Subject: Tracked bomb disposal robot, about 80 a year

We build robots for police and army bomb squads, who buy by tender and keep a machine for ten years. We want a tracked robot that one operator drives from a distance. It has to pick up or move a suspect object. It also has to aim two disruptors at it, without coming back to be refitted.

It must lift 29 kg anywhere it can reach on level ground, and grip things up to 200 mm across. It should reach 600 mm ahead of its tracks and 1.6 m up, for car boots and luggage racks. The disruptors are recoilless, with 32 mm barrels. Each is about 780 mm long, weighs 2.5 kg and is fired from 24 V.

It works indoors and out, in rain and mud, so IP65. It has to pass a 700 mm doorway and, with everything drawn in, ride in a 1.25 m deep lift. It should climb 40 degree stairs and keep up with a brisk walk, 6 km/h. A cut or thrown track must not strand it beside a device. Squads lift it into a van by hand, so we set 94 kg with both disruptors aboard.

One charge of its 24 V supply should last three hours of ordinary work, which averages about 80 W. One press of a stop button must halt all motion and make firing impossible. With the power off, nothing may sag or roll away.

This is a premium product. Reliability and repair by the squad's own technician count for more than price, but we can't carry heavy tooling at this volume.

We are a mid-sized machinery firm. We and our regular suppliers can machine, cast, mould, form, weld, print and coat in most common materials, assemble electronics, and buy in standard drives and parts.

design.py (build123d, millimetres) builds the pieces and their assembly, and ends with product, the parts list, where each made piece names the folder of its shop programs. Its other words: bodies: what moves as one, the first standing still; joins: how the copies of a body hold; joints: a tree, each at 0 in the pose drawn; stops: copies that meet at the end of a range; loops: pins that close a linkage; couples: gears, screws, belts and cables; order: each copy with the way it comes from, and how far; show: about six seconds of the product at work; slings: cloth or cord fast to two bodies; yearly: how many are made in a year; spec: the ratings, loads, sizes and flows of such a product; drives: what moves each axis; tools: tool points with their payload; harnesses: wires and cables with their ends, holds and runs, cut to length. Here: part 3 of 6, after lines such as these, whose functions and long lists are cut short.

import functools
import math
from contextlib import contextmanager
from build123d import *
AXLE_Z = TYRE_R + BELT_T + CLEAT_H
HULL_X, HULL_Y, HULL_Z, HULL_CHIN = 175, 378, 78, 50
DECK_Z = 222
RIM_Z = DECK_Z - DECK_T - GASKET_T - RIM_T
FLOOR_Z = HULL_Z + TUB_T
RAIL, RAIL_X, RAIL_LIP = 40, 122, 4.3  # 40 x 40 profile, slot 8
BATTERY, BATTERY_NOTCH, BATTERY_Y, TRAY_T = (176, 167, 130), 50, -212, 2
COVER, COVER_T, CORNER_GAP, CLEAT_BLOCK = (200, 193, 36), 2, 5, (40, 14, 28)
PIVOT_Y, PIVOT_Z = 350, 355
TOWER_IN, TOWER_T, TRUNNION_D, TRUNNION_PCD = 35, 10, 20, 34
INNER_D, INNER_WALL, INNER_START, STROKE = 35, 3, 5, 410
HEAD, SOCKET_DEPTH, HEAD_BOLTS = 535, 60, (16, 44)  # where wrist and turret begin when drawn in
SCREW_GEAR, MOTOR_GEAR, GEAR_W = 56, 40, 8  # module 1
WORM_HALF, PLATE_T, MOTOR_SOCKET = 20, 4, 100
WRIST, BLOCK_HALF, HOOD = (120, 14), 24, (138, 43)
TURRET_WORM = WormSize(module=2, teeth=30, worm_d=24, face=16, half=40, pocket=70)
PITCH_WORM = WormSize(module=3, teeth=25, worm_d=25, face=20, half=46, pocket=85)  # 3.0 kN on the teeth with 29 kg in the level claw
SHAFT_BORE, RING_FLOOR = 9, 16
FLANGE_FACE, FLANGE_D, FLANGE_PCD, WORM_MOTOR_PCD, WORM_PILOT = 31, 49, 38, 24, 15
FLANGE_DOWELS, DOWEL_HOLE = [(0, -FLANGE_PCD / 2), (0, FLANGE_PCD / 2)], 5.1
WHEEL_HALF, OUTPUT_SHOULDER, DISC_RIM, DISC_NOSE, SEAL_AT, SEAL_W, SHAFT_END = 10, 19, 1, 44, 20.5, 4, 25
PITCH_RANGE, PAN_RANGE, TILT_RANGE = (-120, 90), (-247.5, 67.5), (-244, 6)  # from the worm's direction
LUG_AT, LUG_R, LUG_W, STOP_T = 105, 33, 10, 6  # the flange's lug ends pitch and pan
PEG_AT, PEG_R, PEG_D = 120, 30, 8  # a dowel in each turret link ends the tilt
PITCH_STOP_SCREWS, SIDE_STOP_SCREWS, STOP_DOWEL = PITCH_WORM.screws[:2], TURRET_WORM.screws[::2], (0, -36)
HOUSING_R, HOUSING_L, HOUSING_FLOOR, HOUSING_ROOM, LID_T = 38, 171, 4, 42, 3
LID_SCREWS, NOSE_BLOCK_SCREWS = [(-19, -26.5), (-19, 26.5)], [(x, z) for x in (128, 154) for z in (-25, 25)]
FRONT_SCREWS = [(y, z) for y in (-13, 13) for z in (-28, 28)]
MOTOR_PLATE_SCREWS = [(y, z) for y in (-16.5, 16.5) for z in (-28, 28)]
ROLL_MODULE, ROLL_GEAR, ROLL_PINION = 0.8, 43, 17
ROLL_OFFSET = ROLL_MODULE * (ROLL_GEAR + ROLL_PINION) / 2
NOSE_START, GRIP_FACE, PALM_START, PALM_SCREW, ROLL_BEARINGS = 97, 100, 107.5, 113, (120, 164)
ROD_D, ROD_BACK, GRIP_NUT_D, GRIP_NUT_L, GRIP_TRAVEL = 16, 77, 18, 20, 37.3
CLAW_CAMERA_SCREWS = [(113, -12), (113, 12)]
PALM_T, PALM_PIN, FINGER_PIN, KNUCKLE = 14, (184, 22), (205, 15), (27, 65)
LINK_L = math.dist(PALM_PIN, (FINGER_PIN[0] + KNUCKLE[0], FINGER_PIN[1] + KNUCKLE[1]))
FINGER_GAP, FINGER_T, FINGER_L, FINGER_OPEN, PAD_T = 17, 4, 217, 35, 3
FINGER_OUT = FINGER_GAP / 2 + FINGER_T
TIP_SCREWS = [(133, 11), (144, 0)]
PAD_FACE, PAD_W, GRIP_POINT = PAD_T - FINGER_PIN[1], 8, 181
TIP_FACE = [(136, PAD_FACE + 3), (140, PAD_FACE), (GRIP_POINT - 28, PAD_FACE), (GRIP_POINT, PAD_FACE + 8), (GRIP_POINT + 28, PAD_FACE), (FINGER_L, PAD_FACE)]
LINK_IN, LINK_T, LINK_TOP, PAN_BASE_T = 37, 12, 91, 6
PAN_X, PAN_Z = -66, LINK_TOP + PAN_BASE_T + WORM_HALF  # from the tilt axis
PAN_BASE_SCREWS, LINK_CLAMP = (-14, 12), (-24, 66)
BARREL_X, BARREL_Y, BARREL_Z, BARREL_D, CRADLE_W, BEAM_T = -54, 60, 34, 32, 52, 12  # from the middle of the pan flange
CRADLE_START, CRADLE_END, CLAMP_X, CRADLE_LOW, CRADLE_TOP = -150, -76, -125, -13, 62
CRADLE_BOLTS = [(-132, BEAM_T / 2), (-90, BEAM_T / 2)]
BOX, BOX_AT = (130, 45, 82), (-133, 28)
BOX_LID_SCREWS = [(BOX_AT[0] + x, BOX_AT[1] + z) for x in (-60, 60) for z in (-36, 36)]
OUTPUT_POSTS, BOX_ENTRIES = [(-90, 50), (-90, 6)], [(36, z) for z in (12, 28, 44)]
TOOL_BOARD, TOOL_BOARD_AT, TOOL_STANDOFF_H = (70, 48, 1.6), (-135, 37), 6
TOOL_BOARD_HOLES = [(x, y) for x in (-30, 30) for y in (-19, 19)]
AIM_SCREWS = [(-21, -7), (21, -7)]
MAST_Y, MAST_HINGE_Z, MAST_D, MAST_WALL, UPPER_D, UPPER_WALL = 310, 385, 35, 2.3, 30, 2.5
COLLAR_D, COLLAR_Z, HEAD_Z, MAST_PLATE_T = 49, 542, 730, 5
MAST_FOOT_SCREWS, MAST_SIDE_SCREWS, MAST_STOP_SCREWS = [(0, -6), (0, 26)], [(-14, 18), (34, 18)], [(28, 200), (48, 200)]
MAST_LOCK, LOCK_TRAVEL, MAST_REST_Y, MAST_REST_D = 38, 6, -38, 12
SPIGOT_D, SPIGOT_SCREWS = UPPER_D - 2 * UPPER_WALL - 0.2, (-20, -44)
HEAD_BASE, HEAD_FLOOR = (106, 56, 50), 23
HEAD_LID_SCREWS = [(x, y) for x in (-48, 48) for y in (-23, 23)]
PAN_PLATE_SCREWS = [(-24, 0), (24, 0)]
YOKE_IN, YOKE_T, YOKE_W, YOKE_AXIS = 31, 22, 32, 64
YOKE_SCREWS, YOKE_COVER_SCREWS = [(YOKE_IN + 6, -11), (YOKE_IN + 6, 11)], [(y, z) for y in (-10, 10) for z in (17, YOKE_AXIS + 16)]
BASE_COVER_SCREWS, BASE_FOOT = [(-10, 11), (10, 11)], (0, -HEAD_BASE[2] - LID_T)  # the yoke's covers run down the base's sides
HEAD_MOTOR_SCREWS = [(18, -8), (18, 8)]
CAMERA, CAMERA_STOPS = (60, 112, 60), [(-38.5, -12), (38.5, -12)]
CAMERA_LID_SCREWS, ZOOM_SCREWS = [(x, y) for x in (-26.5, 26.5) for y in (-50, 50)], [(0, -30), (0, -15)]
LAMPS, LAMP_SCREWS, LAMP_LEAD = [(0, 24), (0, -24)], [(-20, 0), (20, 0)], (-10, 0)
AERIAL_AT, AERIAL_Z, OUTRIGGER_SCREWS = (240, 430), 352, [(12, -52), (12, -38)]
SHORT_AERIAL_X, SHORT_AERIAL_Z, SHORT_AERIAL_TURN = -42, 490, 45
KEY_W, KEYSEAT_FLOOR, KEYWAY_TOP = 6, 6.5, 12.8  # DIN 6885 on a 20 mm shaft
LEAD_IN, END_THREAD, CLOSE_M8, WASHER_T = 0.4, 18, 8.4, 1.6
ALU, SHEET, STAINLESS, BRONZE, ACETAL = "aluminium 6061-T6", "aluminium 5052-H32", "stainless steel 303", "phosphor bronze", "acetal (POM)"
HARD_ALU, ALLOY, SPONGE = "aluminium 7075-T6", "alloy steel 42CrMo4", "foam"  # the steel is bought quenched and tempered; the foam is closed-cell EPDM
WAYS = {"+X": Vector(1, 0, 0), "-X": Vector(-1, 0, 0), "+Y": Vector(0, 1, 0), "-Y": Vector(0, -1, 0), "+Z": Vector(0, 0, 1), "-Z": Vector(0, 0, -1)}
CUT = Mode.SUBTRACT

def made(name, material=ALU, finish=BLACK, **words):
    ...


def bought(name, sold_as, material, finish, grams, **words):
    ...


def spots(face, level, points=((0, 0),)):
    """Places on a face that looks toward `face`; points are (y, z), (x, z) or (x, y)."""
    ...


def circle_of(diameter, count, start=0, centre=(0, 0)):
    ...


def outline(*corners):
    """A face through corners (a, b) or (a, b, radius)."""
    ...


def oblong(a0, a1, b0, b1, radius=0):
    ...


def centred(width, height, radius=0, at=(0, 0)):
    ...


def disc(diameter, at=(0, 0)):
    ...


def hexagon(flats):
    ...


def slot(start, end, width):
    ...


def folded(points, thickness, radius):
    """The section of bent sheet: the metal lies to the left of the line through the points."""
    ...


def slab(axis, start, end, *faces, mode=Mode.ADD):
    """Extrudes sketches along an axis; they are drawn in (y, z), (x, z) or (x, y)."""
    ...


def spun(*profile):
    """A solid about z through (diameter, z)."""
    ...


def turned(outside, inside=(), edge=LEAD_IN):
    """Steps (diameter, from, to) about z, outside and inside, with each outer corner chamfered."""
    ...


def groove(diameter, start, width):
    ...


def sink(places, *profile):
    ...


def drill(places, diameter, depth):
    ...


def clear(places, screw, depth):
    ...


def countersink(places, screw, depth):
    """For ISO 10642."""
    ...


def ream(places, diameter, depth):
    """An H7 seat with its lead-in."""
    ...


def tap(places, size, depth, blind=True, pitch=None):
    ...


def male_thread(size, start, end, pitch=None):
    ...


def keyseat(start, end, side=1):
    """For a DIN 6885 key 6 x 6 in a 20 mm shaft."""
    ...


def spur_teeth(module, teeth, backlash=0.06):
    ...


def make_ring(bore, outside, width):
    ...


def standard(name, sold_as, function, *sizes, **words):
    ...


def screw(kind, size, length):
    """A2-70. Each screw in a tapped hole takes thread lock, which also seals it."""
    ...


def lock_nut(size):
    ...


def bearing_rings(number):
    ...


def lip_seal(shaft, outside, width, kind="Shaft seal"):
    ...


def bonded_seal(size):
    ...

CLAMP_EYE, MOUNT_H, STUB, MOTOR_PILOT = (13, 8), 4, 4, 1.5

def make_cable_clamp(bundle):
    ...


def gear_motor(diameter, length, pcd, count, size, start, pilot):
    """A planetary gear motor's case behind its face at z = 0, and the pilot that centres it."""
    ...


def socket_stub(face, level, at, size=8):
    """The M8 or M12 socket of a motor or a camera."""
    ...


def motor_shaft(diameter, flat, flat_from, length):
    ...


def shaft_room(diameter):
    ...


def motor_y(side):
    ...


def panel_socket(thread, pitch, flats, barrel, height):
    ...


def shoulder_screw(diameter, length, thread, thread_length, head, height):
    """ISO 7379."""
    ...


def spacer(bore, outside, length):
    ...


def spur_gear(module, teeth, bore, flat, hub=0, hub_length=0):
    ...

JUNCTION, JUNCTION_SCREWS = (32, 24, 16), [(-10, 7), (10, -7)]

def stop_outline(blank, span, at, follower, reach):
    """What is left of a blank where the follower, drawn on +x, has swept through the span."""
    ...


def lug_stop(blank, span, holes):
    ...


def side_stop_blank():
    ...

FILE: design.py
@made("Pan stop", HARD_ALU)
def make_pan_stop():
    with BuildPart() as stop:
        lug_stop(side_stop_blank(), PAN_RANGE, SIDE_STOP_SCREWS)
    return stop.part


@made("Tilt stop", HARD_ALU)
def make_tilt_stop():
    reach = PEG_R + PEG_D / 2 + 0.5
    with BuildPart() as stop:
        slab("Y", 0, STOP_T, stop_outline(side_stop_blank(), TILT_RANGE, PEG_AT, oblong(0, reach, -PEG_D / 2, PEG_D / 2), reach))
        clear(spots("+Y", STOP_T, SIDE_STOP_SCREWS), 5, STOP_T)
    return stop.part


@bought("Tilt dowel", "hardened dowel pin 8 m6 x 24, stainless C1, ISO 8734", "stainless steel 420", "stainless steel", 9.4)
def make_tilt_dowel():
    with BuildPart() as dowel:
        turned([(PEG_D, 0, 24)])
    return dowel.part


@bought("Shaft plug", "rubber sealing plug for a 9 mm bore", "rubber EPDM", "black rubber", 1)
def make_shaft_plug():
    with BuildPart() as plug:
        turned([(SHAFT_BORE + 1, -6, 0), (13, 0, 1.5)])
    return plug.part


@bought("Link key", "parallel key DIN 6885 B 6 x 6 x 12", "steel C45", "steel", 3)
def make_link_key():
    with BuildPart() as bar:
        slab("X", KEYSEAT_FLOOR, KEYSEAT_FLOOR + KEY_W, centred(KEY_W, LINK_T))
    return bar.part


CRADLE_IN, CRADLE_OUT = BARREL_Y - CRADLE_W / 2, BARREL_Y + CRADLE_W / 2


@made("Tilt shaft", ALLOY, "zinc steel")
def make_tilt_shaft():
    end = LINK_IN + LINK_T - 0.3
    with BuildPart() as shaft:
        turned([(20, -end, end)])
        for side in (-1, 1):
            keyseat(-10, 10, side)
            keyseat(*sorted(side * z for z in (LINK_IN - KEY_W / 2, end + KEY_W)))
        tap(spots("+Z", end) + spots("-Z", -end), 8, END_THREAD)
    return shaft.part


@made("Tilt spacer")
def make_tilt_spacer():
    return spacer(20.1, 24, LINK_IN - OUTPUT_SHOULDER)


def tube_socket():
    ream(spots("-X", 0), INNER_D + 0.15, SOCKET_DEPTH)
    drill(spots("+Y", WORM_HALF, [(x, 0) for x in HEAD_BOLTS]), CLOSE_M8, 2 * WORM_HALF)


def shifted(points, by):
    return [(a + by[0], b + by[1]) for a, b in points]


# ================================================================ wrist and claw
@made("Wrist block")
def make_wrist_block():
    with BuildPart() as block:
        slab("Y", -WORM_HALF, WORM_HALF, oblong(0, WRIST[0] - PITCH_WORM.half - 0.5, -BLOCK_HALF, BLOCK_HALF, 2))
        tube_socket()
    return block.part


def wrist_plate(size):
    front, low = WRIST[0] + size.half, WRIST[1] - size.half
    face = functools.partial(spots, "+Y", PLATE_T)
    with BuildPart() as plate:
        slab("Y", 0, PLATE_T, outline((0, -BLOCK_HALF - 2, 6), *[(WRIST[0] - size.half, low)] * (low < -BLOCK_HALF - 2), (front, low, 4), (front, size.roof, 3),
                                      (size.hood_start, size.roof, 3), (size.hood_start, size.hood_low, 5), (0, size.hood_low, 8)) - disc(DISC_NOSE + 0.4, WRIST))
        clear(face(shifted(size.screws, WRIST)), 5, PLATE_T)
        clear(face(size.hood_screws), 4, PLATE_T)
        if size is PITCH_WORM:
            drill(face(shifted([STOP_DOWEL], WRIST)), DOWEL_HOLE, PLATE_T)
        drill(face([size.socket]), 13, PLATE_T)
        drill(face([(x, 0) for x in HEAD_BOLTS]), CLOSE_M8, PLATE_T)
    return plate.part


def wrist_hood(size):
    start, end, low, top = size.hood_start, size.motor_face - 0.5, size.hood_low, size.roof
    with BuildPart() as hood:
        slab("Y", -WORM_HALF, WORM_HALF, outline((start, low, 5), (end, low), (end, low + 3.5), (start + 13, low + 3.5, 6), (start + 13, top - 6, 6), (end, top - 6), (end, top), (start, top, 3)))
        tap(spots("+Y", WORM_HALF, size.hood_screws) + spots("-Y", -WORM_HALF, size.hood_screws), 4, 8)
        tap(spots("+Z", top, [(size.chain_end - 8, 0)]), 3, 6)
        tap(spots("+Z", top, shifted(JUNCTION_SCREWS, (size.junction, 0))), 3, 6, blind=False)
    return hood.part


@made("Wrist plate")
def make_wrist_plate():
    return wrist_plate(TURRET_WORM)


@made("Wrist hood")
def make_wrist_hood():
    return wrist_hood(TURRET_WORM)


@made("Pitch plate")
def make_pitch_plate():
    return wrist_plate(PITCH_WORM)


@made("Pitch hood")
def make_pitch_hood():
    return wrist_hood(PITCH_WORM)


HOUSING_LOW, HOUSING_TOP = -HOUSING_ROOM / 2 - HOUSING_FLOOR, HOUSING_ROOM / 2
HOUSING_IN = HOUSING_R - 3
CLAW_SOCKET, LID_CLAMP = (78, -23), (8, -13)


def housing_outline():
    return outline((HOUSING_L, -HOUSING_R), (HOUSING_L, HOUSING_R), (-HOUSING_R, HOUSING_R, HOUSING_R), (-HOUSING_R, -HOUSING_R, HOUSING_R))


@made("Claw housing")
def make_claw_housing():
    half = [(HOUSING_L + 1, HOUSING_IN), (-13, HOUSING_IN, 9), (-13, 21.5, 4), (-33, 13, 9)]
    under = functools.partial(spots, "-Y", HOUSING_LOW)
    with BuildPart() as housing:
        slab("Y", HOUSING_LOW, HOUSING_TOP, housing_outline())
        slab("Y", -HOUSING_TOP, HOUSING_TOP, outline(*half, *[(p[0], -p[1], *p[2:]) for p in half[::-1]]), mode=CUT)
        ream(under(), 16, HOUSING_FLOOR)
        drill(under(circle_of(FLANGE_PCD, 2)), DOWEL_HOLE, HOUSING_FLOOR)
        clear(under(circle_of(FLANGE_PCD, 6, 30)), 5, HOUSING_FLOOR)
        clear(under(NOSE_BLOCK_SCREWS), 4, HOUSING_FLOOR)
        tap(spots("+Y", HOUSING_TOP, LID_SCREWS), 4, 9)
    return housing.part


@made("Claw lid")
def make_claw_lid():
    with BuildPart() as lid:
        slab("Y", 0, LID_T, housing_outline())
        clear(spots("+Y", LID_T, LID_SCREWS + NOSE_BLOCK_SCREWS + CLAW_CAMERA_SCREWS), 4, LID_T)
        tap(spots("+Y", LID_T, [CLAW_SOCKET]), 12, LID_T, blind=False, pitch=1)
        tap(spots("+Y", LID_T, [LID_CLAMP]), 3, LID_T, blind=False)
    return lid.part


@bought("Claw socket", "push-pull panel socket, 6 pins, 5 A, IP67, thread M12 x 1", "brass", "black paint", 11)
def make_claw_socket():
    return panel_socket(12, 1, 14, 12, 6)


@made("Roll block")
def make_roll_block():
    lip = ROLL_BEARINGS[0] - 2
    with BuildPart() as block:
        slab("X", NOSE_START, HOUSING_L, centred(HOUSING_ROOM, 2 * HOUSING_IN - 0.3, 1))
        slab("X", NOSE_START, lip, outline((-22, -22), (22, -22), (22, 22), (12, 22, 3), (12, 36), (-12, 36), (-12, 22, 3), (-22, 22)), mode=CUT)
        ream(spots("+X", HOUSING_L), 36.98, HOUSING_L - ROLL_BEARINGS[0] + 0.05)  # two 6805 bearings
        drill(spots("+X", HOUSING_L), 34, HOUSING_L - lip)
        tap(spots("+X", HOUSING_L, FRONT_SCREWS), 4, 9)
        tap(spots("-X", NOSE_START, MOTOR_PLATE_SCREWS), 3, 7)
        tap(spots("+Y", HOUSING_TOP, NOSE_BLOCK_SCREWS) + spots("-Y", -HOUSING_TOP, NOSE_BLOCK_SCREWS), 4, 9)
    return block.part


@made("Claw front plate")
def make_claw_front_plate():
    with BuildPart() as plate:
        slab("X", 0, SEAL_W, oblong(HOUSING_LOW, HOUSING_TOP + LID_T, -HOUSING_R, HOUSING_R, 2))
        ream(spots("+X", SEAL_W), 35, SEAL_W)  # shaft seal
        countersink(spots("+X", SEAL_W, FRONT_SCREWS), 4, SEAL_W)
    return plate.part


SMALL_MOTOR_PCD, SMALL_MOTOR_L, SMALL_PILOT = 17, 84, 10
ROLL_BRAKE_D, ROLL_BRAKE_L = 18, 17
ROLL_MOTOR_SCREWS, GRIP_MOTOR_SCREWS = circle_of(SMALL_MOTOR_PCD, 2, 0, (0, ROLL_OFFSET)), circle_of(SMALL_MOTOR_PCD, 4, 45)
BRIDGE_SCREWS, BRIDGE_FOOT, GRIP_RING, GRIP_SCREW_SEAT = circle_of(FLANGE_PCD, 2, 90), 6, 2, 3.2


@made("Claw motor plate")
def make_claw_motor_plate():
    front = functools.partial(spots, "+X", NOSE_START)
    with BuildPart() as plate:
        slab("X", NOSE_START - LID_T, NOSE_START, centred(HOUSING_ROOM - 1, 2 * HOUSING_IN - 1, 2))
        drill(front(), 24, LID_T)
        ream(spots("-X", NOSE_START - LID_T, [(0, ROLL_OFFSET)]), SMALL_PILOT, LID_T)
        clear(front(MOTOR_PLATE_SCREWS + ROLL_MOTOR_SCREWS), 3, LID_T)
    return plate.part


ROLL_MOTOR = "planetary gear motor 22 mm, 24 V, 50 rpm, 3.3 N m, 150:1, with a spring brake 0.05 N m on two leads of its own"
GRIP_MOTOR = "spindle gear motor 22 mm, 24 V 2.9 A, 200 rpm, 2.4 N m, with thrust bearing and M8 lead screw"


@bought("Roll motor", ROLL_MOTOR, "steel", "steel", 218)
def make_roll_motor():
    with BuildPart() as motor:
        add(gear_motor(21.8, SMALL_MOTOR_L, SMALL_MOTOR_PCD, 2, 3, 0, SMALL_PILOT))
        slab("Z", -SMALL_MOTOR_L - ROLL_BRAKE_L, -SMALL_MOTOR_L, disc(ROLL_BRAKE_D))
        shaft_room(6)
    return motor.part


@bought("Roll motor shaft", ROLL_MOTOR, "steel C45", "steel", 6)
def make_roll_motor_shaft():
    return motor_shaft(6, 5.4, 6, 14)


@bought("Grip motor", GRIP_MOTOR, "steel", "steel", 190)
def make_grip_motor():
    with BuildPart() as motor:
        add(gear_motor(21.8, SMALL_MOTOR_L, SMALL_MOTOR_PCD, 4, 3, 45, SMALL_PILOT))
        shaft_room(8)
    return motor.part


@bought("Grip spindle", GRIP_MOTOR, "steel C45", "steel", 24)
def make_grip_spindle():
    male_thread(8, 3, 68)
    return motor_shaft(8, 0, 3, 68)


@bought("Grip nut", "bronze lead nut M8, 18 x 20, with mounting thread M12 x 1", "bronze", "bronze", 40)
def make_grip_nut():  # meets the step in the palm's bore when the claw is fully open
    with BuildPart() as nut:
        turned([(GRIP_NUT_D - 0.06, -GRIP_NUT_L, 0), (12, 0, 10)], edge=0.3)
        slab("Z", -GRIP_NUT_L, 5 - GRIP_NUT_L, disc(20) - centred(15, 22), mode=CUT)
        male_thread(12, 0, 10, 1)
        tap(spots("+Z", 10), 8, GRIP_NUT_L + 10, blind=False)
    return nut.part


@made("Ring bridge", ALU, "aluminium")
def make_ring_bridge():  # holds the grip motor's slip ring on the roll axis
    foot = BRIDGE_FOOT - HOUSING_TOP
    half = [(-HOUSING_TOP, 25), (foot, 25, 1), (foot, 9.5, 2), (9.5, 9.5, 9)]
    with BuildPart() as bridge:
        slab("X", -5, 5, outline(*half, *[(p[0], -p[1], *p[2:]) for p in half[::-1]]))
        drill(spots("+X", 5), 12.6, 10)
        clear(spots("+Y", foot, BRIDGE_SCREWS), 5, BRIDGE_FOOT)
    return bridge.part


def geared_end(bearing):
    """The flat and the DIN 471 groove for a roll gear below a bearing at that z."""
    slab("Z", bearing - 14, bearing, oblong(8.98, 11, -6, 6), mode=CUT)
    groove(19, bearing - GEAR_W - 4.3, 1.3)


def palm_screws(radius):
    return spots("+Y", radius, [(0, PALM_SCREW)]) + spots("-Y", -radius, [(0, PALM_SCREW)])

@made("Palm", HARD_ALU)
def make_palm():
    face, end, reach, step = PALM_PIN[0] - PALM_T / 2, PALM_PIN[0] + PALM_T / 2, PALM_PIN[1] + PALM_T / 2, FINGER_PIN[0] - ROD_BACK + GRIP_TRAVEL
    with BuildPart() as palm:
        turned([(25, PALM_START, HOUSING_L), (28, HOUSING_L, face), (64, face, end)], [(GRIP_NUT_D, PALM_START, step), (ROD_D, step, end - 3), (22, end - 3, end)], edge=0.3)
        drill(palm_screws(12.5), 4.1, 4)
        slab("Z", face - 0.5, end, disc(70) - centred(2 * FINGER_OUT, 2 * reach, 1.5), mode=CUT)
        slab("Z", face - 0.5, end, *[centred(FINGER_GAP, 30, 3.2, (0, s * (PALM_PIN[1] + 5))) for s in (-1, 1)], mode=CUT)
        ream(spots("+X", FINGER_OUT, [(s * PALM_PIN[1], PALM_PIN[0]) for s in (-1, 1)]), 6, 2 * FINGER_OUT)
    return palm.part


@made("Roll spacer", ALU, "aluminium")
def make_roll_spacer():
    return spacer(25.1, 28.5, ROLL_BEARINGS[1] - ROLL_BEARINGS[0] - 7)


@made("Palm gear", "steel C45", "blackened steel")
def make_palm_gear():  # carries the grip motor, which so turns with the palm
    floor, end = PALM_START - GRIP_FACE, ROLL_BEARINGS[0] - GRIP_FACE
    with BuildPart() as gear:
        turned([(ROLL_MODULE * (ROLL_GEAR + 2) - 0.02, 0, GEAR_W), (32, GEAR_W, end - 2.5), (28.5, end - 2.5, end)], [(SMALL_PILOT + 0.2, 0, 2), (8.4, 2, floor), (25.1, floor, end)], edge=0)
        spur_teeth(ROLL_MODULE, ROLL_GEAR)
        drill(spots("+Z", floor, GRIP_MOTOR_SCREWS), 6, GRIP_SCREW_SEAT)
        clear(spots("+Z", floor, GRIP_MOTOR_SCREWS), 3, floor)
        tap([Pos(0, 0, -GRIP_FACE) * place for place in palm_screws(16)], 6, 4, blind=False)
    return gear.part


@bought("Dog screw", "set screw with dog point ISO 4028 M6 x 8, 45H", "steel", "blackened steel", 1)
def make_dog_screw():
    with BuildPart() as dog:
        turned([(4, -8, -5), (6, -5, 0)], edge=0.2)
        slab("Z", -2, 0, hexagon(3), mode=CUT)
        male_thread(6, 0, -5)
    return dog.part


@made("Roll gear", "steel C45", "blackened steel")
def make_roll_gear():
    return spur_gear(ROLL_MODULE, ROLL_GEAR, 20, 19, 23.6, 3)


@made("Roll pinion", "steel C45", "blackened steel")
def make_roll_pinion():
    return spur_gear(ROLL_MODULE, ROLL_PINION, 6, 5.4)


@made("Push rod", "stainless steel 17-4PH", "stainless steel")
def make_push_rod():  # the bar is bought aged to H1150
    room = 43
    with BuildPart() as rod:
        turned([(ROD_D - 0.05, -ROD_BACK, -7), (11.97, -7, 7)], edge=0.3)
        tap(spots("-Z", -ROD_BACK), 12, 12, pitch=1)
        drill(spots("-Z", -ROD_BACK), 8.5, room)
        sink(spots("-Z", room - ROD_BACK), (8.5, 0), (0.5, -2.4))
        drill(spots("+X", 6), 5, 12)
    return rod.part


@made("Crosshead", HARD_ALU)
def make_crosshead():
    half = FINGER_GAP / 2 - 0.2
    with BuildPart() as head:
        slab("Y", -half, half, slot((0, -FINGER_PIN[1]), (0, FINGER_PIN[1]), 14))
        ream(spots("+X", 7), 12, 14)
        ream(spots("+Y", half, [(0, s * FINGER_PIN[1]) for s in (-1, 1)]), 6, 2 * half)
        drill(spots("+Y", half), 5, 2 * half)
    return head.part


@bought("Crosshead pin", "spring pin ISO 8752 5 x 16", "spring steel", "blackened steel", 1.5)
def make_crosshead_pin():
    return make_ring(3, 5, 16)


@made("Finger link", HARD_ALU)
def make_finger_link():
    half, bow = FINGER_GAP / 2 - 0.2, 9
    arc = Edge.make_three_point_arc((0, 0), (LINK_L / 2, bow), (LINK_L, 0))
    with BuildSketch() as shape:
        SlotArc(arc, 13)
        for start in (0.19, 0.57):
            SlotArc(arc.trim(start, start + 0.24), 6, mode=CUT)
    with BuildPart() as link:
        slab("Y", -half, half, shape.sketch)
        ream(spots("+Y", half, [(0, 0), (LINK_L, 0)]), 6, 2 * half)
    return link.part


@made("Finger plate", HARD_ALU)
def make_finger_plate():
    face = functools.partial(spots, "+Y", FINGER_T)
    with BuildPart() as plate:
        slab("Y", 0, FINGER_T, outline((-7, -8, 7), (-7, 30, 50), (22, 78, 9), (152, 14, 4), (152, -8.5, 4), (126, -5, 30), (44, 44, 34), (8, 18, 20), (8, -8, 7)))
        slab("Y", 0, FINGER_T, outline((8, 35, 2), (36, 46, 2.5), (20, 56, 2.5)), outline((-2, 14, 1.5), (4, 14, 1.5), (9, 28, 1.5), (0, 31, 1.5)), mode=CUT)
        drill(face([(54 + 13 * k, 49 - 7 * k) for k in range(6)]), 5, FINGER_T)
        ream(face([(0, 0), KNUCKLE]), 6, FINGER_T)
        clear(face(TIP_SCREWS), 4, FINGER_T)
    return plate.part


@made("Finger tip", ALU, "#d9ae2b anodised aluminium")
def make_finger_tip():
    with BuildPart() as tip:
        slab("Y", -FINGER_OUT, FINGER_OUT, outline(TIP_FACE[0], *[(x, z, 6 if x == GRIP_POINT else 6 - PAD_T) for x, z in TIP_FACE[1:-1]], TIP_FACE[-1], (FINGER_L, 1, 3), (176, 8, 40), (154, 18, 3), (126, 18, 3), (126, 2, 3)))
        for side in (-1, 1):
            slab("Y", side * FINGER_GAP / 2, side * FINGER_OUT, oblong(110, 152.5, PAD_FACE + 3, 35, 3.5), mode=CUT)
        slab("Z", -20, 25, slot((168, 0), (FINGER_L + 5, 0), 6.5), mode=CUT)
        clear(spots("+Y", FINGER_GAP / 2, TIP_SCREWS), 4, FINGER_GAP)
        drill(spots("+Y", FINGER_OUT, [(170, 1), (206, -4)]), 4, 2 * FINGER_OUT)
    return tip.part


@made("Finger pad", "rubber NBR", "#d9ae2b rubber")
def make_finger_pad():  # one on each prong, from the heel through the vee to the end
    with BuildPart() as pad:
        slab("Y", 0, PAD_W, folded(TIP_FACE[::-1], PAD_T, 6 - PAD_T))
    return pad.part


@bought("Finger screw", "shoulder screw 6 x 25, M5, ISO 7379, 12.9, zinc flake", "steel", "zinc steel", 9)
def make_finger_screw():
    return shoulder_screw(6, 2 * FINGER_OUT, 5, 9.5, 10, 4.5)


def lens(place, diameter):
    add(place * spun((0, 0), (diameter, 0), (diameter, 4), (diameter - 4, 4), (diameter - 6, 1.5), (0, 2.5)))


@bought("Claw camera", "wedge camera 12 V 3 W with LED lamp and its switching input, IP67", "aluminium", "black paint", 150)
def make_claw_camera():
    with BuildPart() as camera:
        slab("Z", -20, 20, outline((104, 0), (160, 0), (160, 30, 3), (108, 42, 3)))
        lens(spots("+X", 160, [(15, 6)])[0], 22)
        slab("X", 160, 162, centred(22, 8, 2, (15, -12)))
        socket_stub("-X", 105, (11, 4))
        tap(spots("-Y", 0, CLAW_CAMERA_SCREWS), 4, 8, blind=False)
    return camera.part


# ================================================================ turret
@made("Turret link", HARD_ALU)
def make_turret_link():
    half = LINK_T / 2
    with BuildPart() as link:
        slab("Y", -half, half, outline((22, -24, 20), (22, LINK_TOP, 4), (PAN_X - TURRET_WORM.half, LINK_TOP, 3), (PAN_X - TURRET_WORM.half, 36, 8), (-52, 30, 20), (-16, -24, 20)))
        ream(spots("+Y", half), 20, LINK_T)
        slab("Y", -half, half, oblong(-KEY_W / 2, KEY_W / 2, 0, KEYWAY_TOP), mode=CUT)  # DIN 6885 keyway
        drill(spots("+Y", half, [(-88, 56), (-62, 52), (-36, 46), (2, 42), (-24, 9), (PAN_X, LINK_TOP - 11)]), 15, LINK_T)
        ream(spots("+Y", half, circle_of(2 * PEG_R, 1, PEG_AT)), PEG_D - 0.02, LINK_T)
        tap(spots("+Y", half, [LINK_CLAMP]), 3, 6)
        tap(spots("+Z", LINK_TOP, [(x, 0) for x in PAN_BASE_SCREWS]), 6, 13)
    return link.part


PAN_SCREWS = [(PAN_X + x, -z) for x, z in TURRET_WORM.screws]
PAN_BASE_HOLES = [(x, s * (LINK_IN + LINK_T / 2)) for x in PAN_BASE_SCREWS for s in (-1, 1)]


@made("Pan base", HARD_ALU)
def make_pan_base():
    start, end, side = PAN_X - TURRET_WORM.half - 1, PAN_X + TURRET_WORM.half, LINK_IN + LINK_T + 4
    prong = [(-2, LINK_IN - 3, 6), (22, LINK_IN - 3, 2), (22, side, 4)]
    with BuildPart() as base:
        slab("Z", 0, PAN_BASE_T, outline((start, -TURRET_WORM.top, 2), (end, -TURRET_WORM.top, 6), *[(x, -y, r) for x, y, r in prong[::-1]], *prong, (start, side, 2)) - disc(DISC_NOSE + 0.4, (PAN_X, 0)))
        countersink(spots("-Z", 0, PAN_SCREWS), 5, PAN_BASE_T)
        clear(spots("+Z", PAN_BASE_T, PAN_BASE_HOLES), 6, PAN_BASE_T)
    return base.part


@made("Pan top plate")
def make_pan_top_plate():
    with BuildPart() as plate:
        slab("Z", 0, PLATE_T, oblong(PAN_X - TURRET_WORM.half, PAN_X + TURRET_WORM.half, -TURRET_WORM.top, TURRET_WORM.half, 2) - disc(DISC_NOSE + 0.4, (PAN_X, 0)))
        clear(spots("+Z", PLATE_T, PAN_SCREWS), 5, PLATE_T)
    return plate.part


@made("Turret beam")
def make_turret_beam():
    half = [(26, 26, 26), (-44, 26, 20), (CRADLE_END + 8, CRADLE_IN, 20), (CRADLE_START + 6, CRADLE_IN, 4)]
    with BuildPart() as beam:
        slab("Z", 0, BEAM_T, outline(*half, *[(x, -y, r) for x, y, r in half[::-1]]) - slot((-122, 0), (-50, 0), 18))
        ream(spots("-Z", 0), 16, BEAM_T)
        drill(spots("-Z", 0, circle_of(FLANGE_PCD, 2)), DOWEL_HOLE, BEAM_T)
        clear(spots("-Z", 0, circle_of(FLANGE_PCD, 6, 30)), 5, BEAM_T)
        tap(spots("+Y", CRADLE_IN, CRADLE_BOLTS) + spots("-Y", -CRADLE_IN, CRADLE_BOLTS), 6, 15)
    return beam.part


@made("Cradle")
def make_cradle():
    half, ring_end, bed = CRADLE_W / 2, 2 * CLAMP_X - CRADLE_START, BARREL_Z - BARREL_D / 2 - 2
    with BuildPart() as cradle:
        slab("Y", -half, half, outline((CRADLE_START, CRADLE_LOW, 2), (CRADLE_END, CRADLE_LOW, 14), (CRADLE_END, bed, 4), (ring_end, bed, 8.5), (ring_end, CRADLE_TOP, 8), (CRADLE_START, CRADLE_TOP, 8)))
        ream(spots("-X", CRADLE_START, [(0, BARREL_Z)]), BARREL_D + 0.2, ring_end - CRADLE_START + 5)
        tap(spots("+Z", CRADLE_TOP, [(CLAMP_X, 0)]), 8, CRADLE_TOP - BARREL_Z - BARREL_D / 2 + 1, blind=False)
        tap(spots("-X", CRADLE_START, AIM_SCREWS), 4, 8)
        clear(spots("+Y", half, CRADLE_BOLTS), 6, CRADLE_W)
        drill(spots("+Y", half, [((CRADLE_BOLTS[0][0] + CRADLE_BOLTS[1][0]) / 2, 1)]), 20, CRADLE_W)
    return cradle.part


@bought("Clamp knob", "T-handle screw M8 x 20", "PA6 and steel", "black plastic", 25)
def make_clamp_knob():
    with BuildPart() as knob:
        turned([(8, 0, 20), (15, 20, 26)])
        male_thread(8, 0, 20)
        slab("Z", 24, 34, centred(44, 16, 4))
    return knob.part


@bought("Aiming camera", "aiming camera 12 V 4 W with LED lamp, two green lasers and their switching input, IP67", "aluminium", "black paint", 140)
def make_aiming_camera():
    with BuildPart() as camera:
        slab("X", -4, 0, oblong(-CRADLE_W / 2, CRADLE_W / 2, CRADLE_LOW, 17, 3))
        slab("X", -40, -4, outline((-16, CRADLE_LOW, 3), (16, CRADLE_LOW, 3), (16, -2), (25, 3, 3), (25, 17, 5), (-25, 17, 5), (-25, 3, 3), (-16, -2)))
        lens(spots("-X", -40, [(0, 6)])[0], 20)
        slab("X", -46, -40, disc(10, (-18, 10)), disc(10, (18, 10)))
        slab("X", -42, -40, centred(26, 6, 2, (0, -8.5)))
        socket_stub("-Z", CRADLE_LOW, (-26, 0))
        clear(spots("-X", -4, AIM_SCREWS), 4, 4)
    return camera.part


DISRUPTOR = "recoilless disruptor, a payload of which only the outside is drawn"


@bought("Disruptor barrel", DISRUPTOR, "steel", "dark grey steel", 1500)
def make_disruptor_barrel():
    with BuildPart() as barrel:
        add(spun((0, 22), (BARREL_D, 22), (BARREL_D, -160), (28, -175), (28, -600), (21, -600), (21, -590), (0, -590)))
    return barrel.part


@bought("Disruptor breech", DISRUPTOR, "stainless steel", "stainless steel", 1000)
def make_disruptor_breech():
    with BuildPart() as breech:
        turned([(44, 22, 55), (64, 55, 90), (52, 90, 138), (38, 138, 166), (26, 166, 178)], edge=2)
        slab("Z", 55, 90, *[disc(10, p) for p in circle_of(68, 12)], mode=CUT)
        sink(spots("+Z", 178), (12, 0), (8, -3))
    return breech.part


@made("Junction box")
def make_junction_box():
    length, depth, height = BOX
    x, z = length / 2 - LID_T, height / 2 - LID_T
    room = [(x, z - 15, 6), (x - 15, z, 6), (15 - x, z, 6), (-x, z - 15, 6)]
    with BuildPart() as box:
        slab("Y", 0, depth, centred(length, height, 4, BOX_AT))
        slab("Y", LID_T, depth, Pos(*BOX_AT) * outline(*room, *[(-a, -b, r) for a, b, r in room]), mode=CUT)
        clear(spots("-Y", 0, CRADLE_BOLTS), 6, LID_T)
        tap(spots("+Y", depth, BOX_LID_SCREWS), 4, 9)
        tap(spots("-Y", 0, [(TOOL_BOARD_AT[0] - x, TOOL_BOARD_AT[1] + y) for x, y in TOOL_BOARD_HOLES]), 3, LID_T, blind=False)
        drill(spots("-X", BOX_AT[0] - length / 2, BOX_ENTRIES), 10, LID_T)
    return box.part


@made("Junction lid")
def make_junction_lid():
    with BuildPart() as lid:
        slab("Y", 0, LID_T, centred(BOX[0], BOX[2], 4, BOX_AT))
        clear(spots("+Y", LID_T, BOX_LID_SCREWS), 4, LID_T)
        tap(spots("+Y", LID_T, OUTPUT_POSTS), 12, LID_T, blind=False, pitch=1)
    return lid.part


@bought("Tool socket", "two-pole tool socket 24 V with cap, thread M12 x 1", "brass", "copper", 12)
def make_tool_socket():
    return panel_socket(12, 1, 16, 11, 8)


# ================================================================ mast: the foot stands on z = 0, the tubes run up from the hinge
MAST_HINGE = MAST_HINGE_Z - DECK_Z
MAST_STOP_TOP, REAR_CAMERA_Y = 210, 84
MAST_REST = (MAST_REST_Y, MAST_HINGE - (MAST_D + MAST_REST_D) / 2)


@made("Mast foot")
def make_mast_foot():
    with BuildPart() as foot:
        slab("X", -MAST_D / 2, MAST_D / 2, oblong(-22, 42, 0, 26, 2))
        tap(spots("-Z", 0, MAST_FOOT_SCREWS), 8, 14)
        tap(spots("+X", MAST_D / 2, MAST_SIDE_SCREWS) + spots("-X", -MAST_D / 2, MAST_SIDE_SCREWS), 5, 9)
    return foot.part


@made("Mast plate")
def make_mast_plate():
    face, (y, z) = functools.partial(spots, "+X", MAST_PLATE_T), MAST_REST
    with BuildPart() as plate:
        slab("X", 0, MAST_PLATE_T, outline((-22, 0.5, 2), (42, 0.5, 2), (42, 150, 30), (57, 185, 10), (57, MAST_STOP_TOP, 4), (-16, MAST_STOP_TOP + 8, 14), (y - 9, z, 12), (-22, z - 30, 20)) - slot((10, 55), (10, 115), 28))
        clear(face(MAST_SIDE_SCREWS + MAST_STOP_SCREWS + [MAST_REST]), 5, MAST_PLATE_T)
        drill(face([(0, MAST_HINGE)]), 8.3, MAST_PLATE_T)
        tap(face([(0, MAST_HINGE + MAST_LOCK)]), 10, MAST_PLATE_T, blind=False, pitch=1)
    return plate.part


@made("Mast rest")
def make_mast_rest():  # the folded mast lies on it
    return spacer(5.3, MAST_REST_D, MAST_D)


PLUNGER = "mini index plunger M10x1 for sheet, pin 6, travel 6, with rest position"


@bought("Mast lock body", PLUNGER, "stainless steel 303", "stainless steel", 6)
def make_mast_lock_body():
    with BuildPart() as body:
        turned([(10, -MAST_PLATE_T + 0.5, 0), (11.5, 0, 10)])
        slab("Z", 0, 4, hexagon(12))
        slab("Z", -MAST_PLATE_T, 10, disc(6.03), mode=CUT)
        slab("Z", 0, 2 + LOCK_TRAVEL, disc(9), mode=CUT)
        male_thread(10, 0, -MAST_PLATE_T + 0.5, 1)
    return body.part


@bought("Mast lock pin", PLUNGER, "steel", "black plastic", 10)
def make_mast_lock_pin():
    with BuildPart() as pin:
        turned([(5.96, 0.5 - MAST_PLATE_T - LOCK_TRAVEL, 0), (8.8, 0, 2), (5.96, 2, 10), (14, 10, 14), (24, 14, 20)])
    return pin.part


@made("Mast stop")
def make_mast_stop():
    with BuildPart() as stop:
        slab("X", -MAST_D / 2, MAST_D / 2, outline((MAST_D / 2, MAST_STOP_TOP - 20, 1), (58, MAST_STOP_TOP - 20, 6), (70, MAST_STOP_TOP - 6, 6), (100, MAST_STOP_TOP - 6, 2), (100, MAST_STOP_TOP, 2), (MAST_D / 2, MAST_STOP_TOP, 1)))
        tap(spots("+X", MAST_D / 2, MAST_STOP_SCREWS) + spots("-X", -MAST_D / 2, MAST_STOP_SCREWS), 5, 9)
        clear(spots("+Z", MAST_STOP_TOP, [(0, REAR_CAMERA_Y)]), 6, 6)
    return stop.part


@bought("Rear camera", "box camera 12 V 2 W with infrared lamp, IP67", "aluminium", "black paint", 110)
def make_rear_camera():
    with BuildPart() as camera:
        slab("Y", -20, 20, oblong(-22, 22, 0, 40, 4))
        lens(spots("+Y", 20, [(0, 20)])[0], 30)
        socket_stub("-Y", -20, (0, 20))
        tap(spots("-Z", 0), 6, 11, blind=False)
    return camera.part


@made("Lower mast tube")
def make_lower_mast_tube():  # both mast tubes are precision drawn, bought to +-0.08
    with BuildPart() as tube:
        slab("Z", -16, COLLAR_Z - MAST_HINGE_Z, disc(MAST_D) - disc(MAST_D - 2 * MAST_WALL))
        drill(spots("+X", MAST_D / 2), 8.1, MAST_D)
        drill(spots("-X", -MAST_D / 2, [(0, MAST_LOCK)]), 6.1, MAST_WALL + 1)
    return tube.part


@made("Mast plug")
def make_mast_plug():  # keeps the tube round under the clamp
    across = MAST_D - 2 * MAST_WALL - 0.15
    with BuildPart() as plug:
        turned([(across, -16, MAST_LOCK + 6)])
        drill(spots("-X", -across / 2, [(0, MAST_LOCK)]), 6.1, across)
        drill(spots("-Z", -16, [(0, -9), (0, 9)]), 7, MAST_LOCK + 22)  # drains
        tap(spots("+X", across / 2), 8, across, blind=False)
    return plug.part


MAST_LEAD_Z, INDEX_Z, COLLAR_SCREW_Z = -85, 9, -12


@made("Upper mast tube")
def make_upper_mast_tube():
    with BuildPart() as tube:
        slab("Z", -300, -4, disc(UPPER_D) - disc(UPPER_D - 2 * UPPER_WALL))
        clear(spots("-Y", -UPPER_D / 2, [(0, z) for z in SPIGOT_SCREWS]), 4, 3)
        drill(spots("+Y", UPPER_D / 2, [(0, MAST_LEAD_Z)]), 8, 4)
        drill(spots("+Y", UPPER_D / 2, [(0, COLLAR_Z + INDEX_Z - HEAD_Z)]), 6.2, 4)  # for the knob's stud; one height of several
    return tube.part


@made("Mast collar")
def make_mast_collar():
    with BuildPart() as collar:
        turned([(COLLAR_D, -20, 18)], [(MAST_D + 0.1, -20, 0), (UPPER_D + 0.2, 0, 18)])
        tap(spots("+X", COLLAR_D / 2, [(0, INDEX_Z)]), 6, 10, blind=False)
        tap(spots("+X", COLLAR_D / 2, [(0, COLLAR_SCREW_Z)]), 5, 8, blind=False)
    return collar.part


def star_knob(size, length, across):
    with BuildPart() as knob:
        turned([(size, -length, 0), (2 * size + 2, 0, 12), (across, 12, 24)], edge=0.8)
        slab("Z", 12, 24, *[disc(across / 3, p) for p in circle_of(1.1 * across, 6)], mode=CUT)
        male_thread(size, 0, -length)
    return knob.part


@bought("Height knob", "star knob 32 with stud M6 x 12", "PA6 and steel", "black plastic", 20)
def make_height_knob():
    return star_knob(6, 12, 32)


@bought("Fold knob", "star knob 50 with stud M8 x 20", "PA6 and steel", "black plastic", 45)
def make_fold_knob():
    return star_knob(8, 20, 50)


@made("Pan spigot")
def make_pan_spigot():
    bearing = -LID_T - 21
    with BuildPart() as spigot:
        turned([(20, bearing - 13.5, -LID_T), (22, -LID_T, 2), (UPPER_D, 2, 4), (SPIGOT_D, 4, 52)], [(12.5, bearing - 13.5, 52)])
        geared_end(bearing)
        tap(spots("+Y", SPIGOT_D / 2, [(0, -z) for z in SPIGOT_SCREWS]), 4, 6.6, blind=False)
    return spigot.part


SLIP_RING = "capsule slip ring 12.4 mm, 12 ways, 2 A, IP65"  # in the claw each wire of the grip motor takes six ways, and is listed as one


@bought("Slip ring case", SLIP_RING, "PA6", "black plastic", 8)
def make_slip_ring_case():
    with BuildPart() as case:
        turned([(12.42, -20, 0)], edge=0.2)
        shaft_room(5)
    return case.part


@bought("Slip ring rotor", SLIP_RING, "PA6", "black plastic", 2)
def make_slip_ring_rotor():
    return motor_shaft(5, 0, 1, 3)


@made("Pan spacer", ALU, "aluminium")
def make_pan_spacer():
    return spacer(20.1, 23.6, 7)


@made("Head base")
def make_head_base():
    width, depth, height = HEAD_BASE
    x, y = width / 2 - LID_T, depth / 2 - LID_T
    room = [(x, y - 10, 5.5), (x - 10, y, 5.5), (10 - x, y, 5.5), (-x, y - 10, 5.5)]
    with BuildPart() as base:
        slab("Z", 0, height, centred(width, depth, 3))
        slab("Z", HEAD_FLOOR, height, outline(*room, *[(-a, -b, r) for a, b, r in room]), mode=CUT)
        slab("Z", 2 * LID_T, HEAD_FLOOR, *[centred(19, 30, 8.5, (s * 38.5, 0)) for s in (-1, 1)], mode=CUT)
        ream(spots("-Z", 0), 31.98, 21.05)  # two 6804 bearings
        drill(spots("-Z", 0), 28, HEAD_FLOOR)
        tap(spots("-Z", 0, PAN_PLATE_SCREWS), 4, 9)
        tap(spots("+Z", height, HEAD_LID_SCREWS), 3, 7)
        tap(spots("+X", width / 2, BASE_COVER_SCREWS) + spots("-X", -width / 2, BASE_COVER_SCREWS), 3, 7, blind=False)
    return base.part


@made("Head bearing plate")
def make_head_bearing_plate():
    with BuildPart() as plate:
        slab("Z", LID_T - SEAL_W, LID_T, centred(62, 42, 10))
        ream(spots("+Z", LID_T), 28, SEAL_W)  # shaft seal
        clear(spots("+Z", LID_T, PAN_PLATE_SCREWS), 4, SEAL_W)
    return plate.part


YOKE_WAY = (YOKE_IN + 12, 0)


@made("Head lid")
def make_head_lid():
    top = functools.partial(spots, "+Z", LID_T)
    with BuildPart() as lid:
        slab("Z", 0, LID_T, centred(*HEAD_BASE[:2], 3))
        clear(top(HEAD_LID_SCREWS), 3, LID_T)
        countersink(spots("-Z", 0, [(s * x, y) for x, y in YOKE_SCREWS for s in (-1, 1)]), 3, LID_T)
        countersink(top([(ROLL_OFFSET, x) for x, _ in HEAD_MOTOR_BACK]), 3, LID_T)
        drill(top([(s * YOKE_WAY[0], 0) for s in (-1, 1)]), 8, LID_T)
    return lid.part


def yoke_outline(low=0):
    half = YOKE_W / 2
    return outline((-half, low), (half, low), (half, YOKE_AXIS + half + 5, 6), (-half, YOKE_AXIS + half + 5, 6))


TILT_MOTOR_SCREWS = [(y, YOKE_AXIS - x) for x, y in HEAD_MOTOR_SCREWS]


@made("Yoke arm")
def make_yoke_arm():
    out, low = YOKE_IN + YOKE_T, 22
    with BuildPart() as arm:
        slab("X", YOKE_IN, out, yoke_outline())
        slab("X", YOKE_IN + LID_T, out, oblong(-13, 13, low, YOKE_AXIS + 13, 7), mode=CUT)
        ream(spots("-X", YOKE_IN, [(0, YOKE_AXIS)]), 12, LID_T)
        tap(spots("-X", YOKE_IN, TILT_MOTOR_SCREWS), 3, LID_T, blind=False)
        tap(spots("+X", out, YOKE_COVER_SCREWS), 3, 7)
        tap(spots("-Z", 0, YOKE_SCREWS), 3, 7)
        drill(spots("-Z", 0, [YOKE_WAY]), 8, low)
    return arm.part


@made("Yoke cover", SHEET)
def make_yoke_cover():
    with BuildPart() as cover:
        slab("X", 0, COVER_T, yoke_outline(BASE_FOOT[1]))
        clear(spots("+X", COVER_T, YOKE_COVER_SCREWS + shifted(BASE_COVER_SCREWS, BASE_FOOT)), 3, COVER_T)
    return cover.part


HEAD_MOTOR = "worm gear motor 12 V 20 rpm, 0.5 N m, 34 x 24, shaft 6 mm"
HEAD_MOTOR_BACK = [(-5, 0), (9, 0)]


@bought("Head motor", HEAD_MOTOR, "steel", "zinc steel", 45)
def make_head_motor():
    with BuildPart() as motor:
        slab("Z", -15, 0, oblong(-10, 24, -12, 12, 5))
        slab("Z", -15, -5, *[centred(12, 8, at=(x + 2, 1.1 * y)) for x, y in HEAD_MOTOR_SCREWS], mode=CUT)
        clear(spots("+Z", 0, HEAD_MOTOR_SCREWS), 3, 5)
        tap(spots("-Z", -15, HEAD_MOTOR_BACK), 3, 6, blind=False)
        shaft_room(6)
    return motor.part


@bought("Head motor shaft", HEAD_MOTOR, "steel C45", "steel", 4)
def make_head_motor_shaft():
    return motor_shaft(6, 5.4, 3, 11)


CAMERA_WALL = 7


@made("Camera housing")
def make_camera_housing():
    width, length, height = CAMERA
    with BuildPart() as housing:
        slab("Z", -height / 2, height / 2, centred(width, length, 3))
        slab("Z", LID_T - height / 2, height / 2, centred(width - 2 * CAMERA_WALL, length - 2 * LID_T, 8.5), mode=CUT)
        ream(spots("-Y", -length / 2), 30, LID_T + 2)
        drill(spots("-Y", -length / 2, shifted(LAMPS, LAMP_LEAD)), 4, LID_T)
        tap(spots("-Y", -length / 2, [at for lamp in LAMPS for at in shifted(LAMP_SCREWS, lamp)]), 3, 7, blind=False)
        ream(spots("-X", -width / 2), 10, CAMERA_WALL)
        ream(spots("-X", width / 2 - CAMERA_WALL), 6, CAMERA_WALL)
        tap(spots("+Z", height / 2, CAMERA_LID_SCREWS), 3, 7)
        drill(spots("-Z", -height / 2, [(width / 2 - CAMERA_WALL / 2, 0)]), 3.4, height / 2 - 9)
        tap(spots("-Z", -9, [(width / 2 - CAMERA_WALL / 2, 0)]), 3, 7, blind=False)
        clear(spots("-Z", -height / 2, ZOOM_SCREWS), 3, LID_T)
        tap(spots("-X", -width / 2, CAMERA_STOPS), 3, CAMERA_WALL, blind=False)
    return housing.part


@made("Camera lid", SHEET)
def make_camera_lid():
    with BuildPart() as lid:
        slab("Z", 0, COVER_T, oblong(-CAMERA[0] / 2, CAMERA[0] / 2, -CAMERA[1] / 2 - 10, CAMERA[1] / 2, 3))
        clear(spots("+Z", COVER_T, CAMERA_LID_SCREWS), 3, COVER_T)
    return lid.part


@made("Camera pivot", BRONZE, "bronze")
def make_camera_pivot():
    flange = YOKE_IN + LID_T + 0.2 - CAMERA[0] / 2
    with BuildPart() as pivot:
        turned([(10.03, -CAMERA_WALL, 0), (11.95, 0, flange), (15, flange, flange + 1.5)], [(7, -CAMERA_WALL, flange + 1.5)], edge=0.3)
    return pivot.part


@bought("Zoom camera", "block camera 12 V 4 W, 30 x zoom, serial control", "aluminium and glass", "dark grey plastic", 210)
def make_zoom_camera():
    floor = LID_T - CAMERA[2] / 2
    with BuildPart() as camera:
        slab("Y", -44, -8, oblong(-19, 19, floor, 20, 2))
        slab("Y", -8, 30, oblong(-2, 19, floor, 20, 2))
        lens(spots("-Y", -44)[0], 28)
        tap(spots("-Z", floor, ZOOM_SCREWS), 3, 6, blind=False)
    return camera.part


@bought("Camera window", "glass window 30 mm in a bezel", "glass and aluminium", "dark grey plastic", 18)
def make_camera_window():
    with BuildPart() as window:
        add(spun((0, -LID_T), (29.9, -LID_T), (29.9, 0), (38, 0), (38, 8), (33, 8), (31, 3), (0, 3)))
    return window.part


@bought("Camera lamp", "potted LED bar 48 x 9, 12 V 1.5 W, with its driver and two solder pins, IP67", "aluminium", "light grey plastic", 6)
def make_camera_lamp():
    with BuildPart() as lamp:
        slab("Z", 0, 2, centred(48, 9, 3))
        slab("Z", 2, 5, centred(32, 9, 2))
        slab("Z", -LID_T, 0, disc(3.8, LAMP_LEAD))  # carries the pins through the wall
        slab("Z", 5, 6, *[disc(5, (6 * k, 0)) for k in range(-2, 3)])
        clear(spots("+Z", 2, LAMP_SCREWS), 3, 2)
    return lamp.part


AERIAL_OUT = AERIAL_AT[0] - RAIL_X - TOWER_IN - TOWER_T - 8


@made("Outrigger")
def make_outrigger():
    (y, low), (_, high) = OUTRIGGER_SCREWS
    end = AERIAL_AT[1] - PIVOT_Y
    with BuildPart() as arm:
        slab("X", 0, 8, oblong(y - 9, end + 12, low - 7, high + 7, 4))
        clear(spots("+X", 8, OUTRIGGER_SCREWS + [(end, low), (end, high)]), 5, 8)
    return arm.part


@made("Aerial bracket")
def make_aerial_bracket():
    (_, low), (_, high) = OUTRIGGER_SCREWS
    top, knee = AERIAL_Z - PIVOT_Z, AERIAL_OUT - 22
    with BuildPart() as bracket:
        slab("Y", -10, 10, outline((0, low - 5), (knee, low - 5, 4), (knee, top - 8, 4), (AERIAL_OUT + 14, top - 8, 2), (AERIAL_OUT + 14, top, 2), (knee - 14, top, 4), (knee - 14, high + 5, 4), (0, high + 5)))
        tap(spots("-X", 0, [(0, low), (0, high)]), 5, 10)
        tap(spots("+Z", top, [(AERIAL_OUT, 0)]), 12, 8, blind=False, pitch=1)
    return bracket.part


@bought("Video aerial", "2.4 GHz aerial 28 x 266 on a spring base, stud M12 x 1, with lead", "glass fibre", "black plastic", 190)
def make_video_aerial():
    with BuildPart() as aerial:
        turned([(12, -10, 0), (28, 0, 22), (20, 22, 76), (32, 76, 86), (28, 86, 266)], edge=1.5)
        add([spun((19, z), (25, z + 1), (25, z + 3), (19, z + 4)) for z in range(25, 72, 6)])
        male_thread(12, 0, -10, 1)
    return aerial.part


@bought("Data aerial", "900 MHz stub aerial 30 x 68, stud M12 x 1, with lead", "ABS", "black plastic", 70)
def make_data_aerial():
    with BuildPart() as aerial:
        turned([(12, -14, 0), (22, 0, 16), (30, 16, 68)], edge=1.5)
        male_thread(12, 0, -14, 1)
    return aerial.part


@made("Aerial clamp")
def make_aerial_clamp():
    with BuildPart() as clamp:
        slab("Z", -12, 0, outline((23, -23, 23), (23, 23, 23), (-14, 23, 25), (SHORT_AERIAL_X - 13, 10, 8), (SHORT_AERIAL_X - 13, -10, 8), (-14, -23, 25)))
        ream(spots("+Z", 0), MAST_D + 0.1, 12)
        tap(spots("+Z", 0, [(SHORT_AERIAL_X, 0)]), 12, 12, blind=False, pitch=1)
    return clamp.part


# ================================================================ putting together
# Lids, caps and covers that have no gasket are bedded in flange sealant, which isn't drawn
PLACES, BODIES, JOINS, JOINTS, LOOPS, COUPLES, STOPS, DRIVES = {}, {"hull": []}, [], [], [], [], [], []
ORDER, HOLDS = [], {}
BENCH = dict(frame=Location(), body="hull", steps=ORDER)


def point(frame, *at):
    return [round(v, 3) for v in (frame * Pos(*at)).position]


def heading(frame, way):
    return [round(v, 6) for v in (frame * Pos(WAYS.get(way, way))).position - frame.position]


@contextmanager
def working(**state):
    before = {k: BENCH[k] for k in state}
    BENCH.update(state)
    yield
    BENCH.update(before)


@contextmanager
def aside(name, way, travel):
    """A group that is built on the bench and then put on as one."""
    steps = []
    with working(steps=steps):
        yield
    BENCH["steps"] += [{"group": name, "steps": steps}, {"put": ["@" + name], "from": heading(BENCH["frame"], way), "travel": travel}]


def put(name, places=Location(), way=1, travel=30, body=None, unit=False, **words):
    """Copies of a piece. way: an axis of the frame, or 1 or -1 along the piece's own z. unit: it comes with the piece before."""
    names = []
    for place in places if isinstance(places, list) else [places]:
        PLACES.setdefault(name, []).append(BENCH["frame"] * place)
        names.append(f"{name}-{len(PLACES[name])}")
        BODIES.setdefault(body or BENCH["body"], []).append(names[-1])
        source = heading(BENCH["frame"], way) if way in WAYS else heading(PLACES[name][-1], (0, 0, way))
        steps = BENCH["steps"]
        if unit or len(names) > 1 and steps[-1].get("from") == source:
            steps[-1]["put"].append(names[-1])
        else:
            steps.append({"put": [names[-1]], **(words or ({"from": source, "travel": travel} if steps else {}))})
    return names if isinstance(places, list) else names[0]


def screws(kind, size, length, places, **words):
    return put(screw(kind, size, length), places, travel=length + 2, **words)


def sealed(size, places, **words):
    """A sealing washer at each place; gives the places on top of them."""
    put(bonded_seal(size), places, **(words or {"travel": 15}))
    return [place * Pos(0, 0, 1) for place in places]


def nuts(size, places, travel=14):
    return put(lock_nut(size), places, travel=travel)


def bearing(number, place, way, inner, outer=None, travel=45):
    rings = bearing_rings(number)
    return put(rings[0], place, way, travel, outer), put(rings[1], place, body=inner, unit=True)


def seal(seat, place, shaft, outside, width=SEAL_W, kind="Shaft seal", **words):
    join("press", seat, put(lip_seal(shaft, outside, width, kind), place, **words))


def cable_clamp(name, place, bundle=8.5):
    frame = BENCH["frame"] * place
    kind = standard(f"Cable clamp {bundle}", f"screw-down cable clamp {bundle} mm, M3", make_cable_clamp, bundle, material="PA6", finish="black plastic", grams=2)
    HOLDS[name] = {"by": put(kind, place), "at": point(frame, 0, *CLAMP_EYE), "along": heading(frame, "+X")}
    screws("Button", 3, 5, place * Pos(0, 0, 2))


def tie_mount(name, base, place, bundle):
    frame = BENCH["frame"] * place
    HOLDS[name] = {"tie": put("Tie mount", place, travel=8), "at": point(frame, 0, 0, MOUNT_H + bundle / 2), "along": heading(frame, "+X")}
    join("glue", HOLDS[name]["tie"], base)


def end_screw(place, kind="Hexagon"):
    put("End washer", place, travel=6)
    screws(kind, 8, 20, place * Pos(0, 0, 4))


def join(how, first, *others):
    JOINS.extend([first, other, how] for other in others)


def joint(name, on, moves, frame, way, span=None, kind="hinge", **words):
    JOINTS.append({"name": name, "type": kind, "on": on, "moves": moves, "at": point(frame), "axis": heading(frame, way), **({"range": list(span)} if span else {}), **words})


def couple(follows, drive, between, **words):
    COUPLES.append({"follows": follows, "drive": drive, "between": between, **words})


def stops(name, ends, between):
    STOPS.extend({"joint": name, "at": at, "between": list(between)} for at in ends)


def drive(name, by, rated, peak, speed, **words):
    DRIVES.append({"joint": name, "by": list(by), "rated": rated, "peak": peak, "speed": speed, **words})


def facing(origin, z, x):
    return Plane(origin, x_dir=WAYS[x], z_dir=WAYS[z]).location


def spot(face, level, at=(0, 0)):
    return spots(face, level, [at])[0]

def on(frame, places):
    return [frame * place for place in places]


def motor(name, place, way, body, travel=30, shaft=None):
    return put(name, place, way, travel), put(shaft or name + " shaft", place, body=body, unit=True)


SIDES = {1: "left", -1: "right"}
OUTWARD, INWARD, ACROSS = {1: "+X", -1: "-X"}, {1: "-X", -1: "+X"}, {1: "+Y", -1: "-Y"}
HALF_TURN = {1: Location(), -1: Rot(0, 0, 180)}


def weld_hull():
    tub = put("Hull tub")
    join("weld", tub, put("Battery tray", Pos(0, BATTERY_Y, FLOOR_Z), "+Z", 160), put("Shelf", way="+Z", travel=160))
    bay = motor_y(1) - motor_y(-1)
    ribs = put("Floor rib", [Pos(0, motor_y(-1) + (k - 0.5) * bay, FLOOR_Z) for k in range(3)], travel=160)
    join("weld", tub, *ribs, put("Wall doubler", way="+Z", travel=100))
    sides = [put("Hull side", HALF_TURN[s] * Pos(HULL_X, 0, 0), OUTWARD[s]) for s in SIDES]
    for side in sides:
        join("weld", side, tub, *ribs)
    join("weld", put("Hull rim", Pos(0, 0, RIM_Z), "+Z"), tub, *sides)


def axle_frame(side, y, x=HULL_X):
    return facing((side * x, y, AXLE_Z), OUTWARD[side], "+Y")
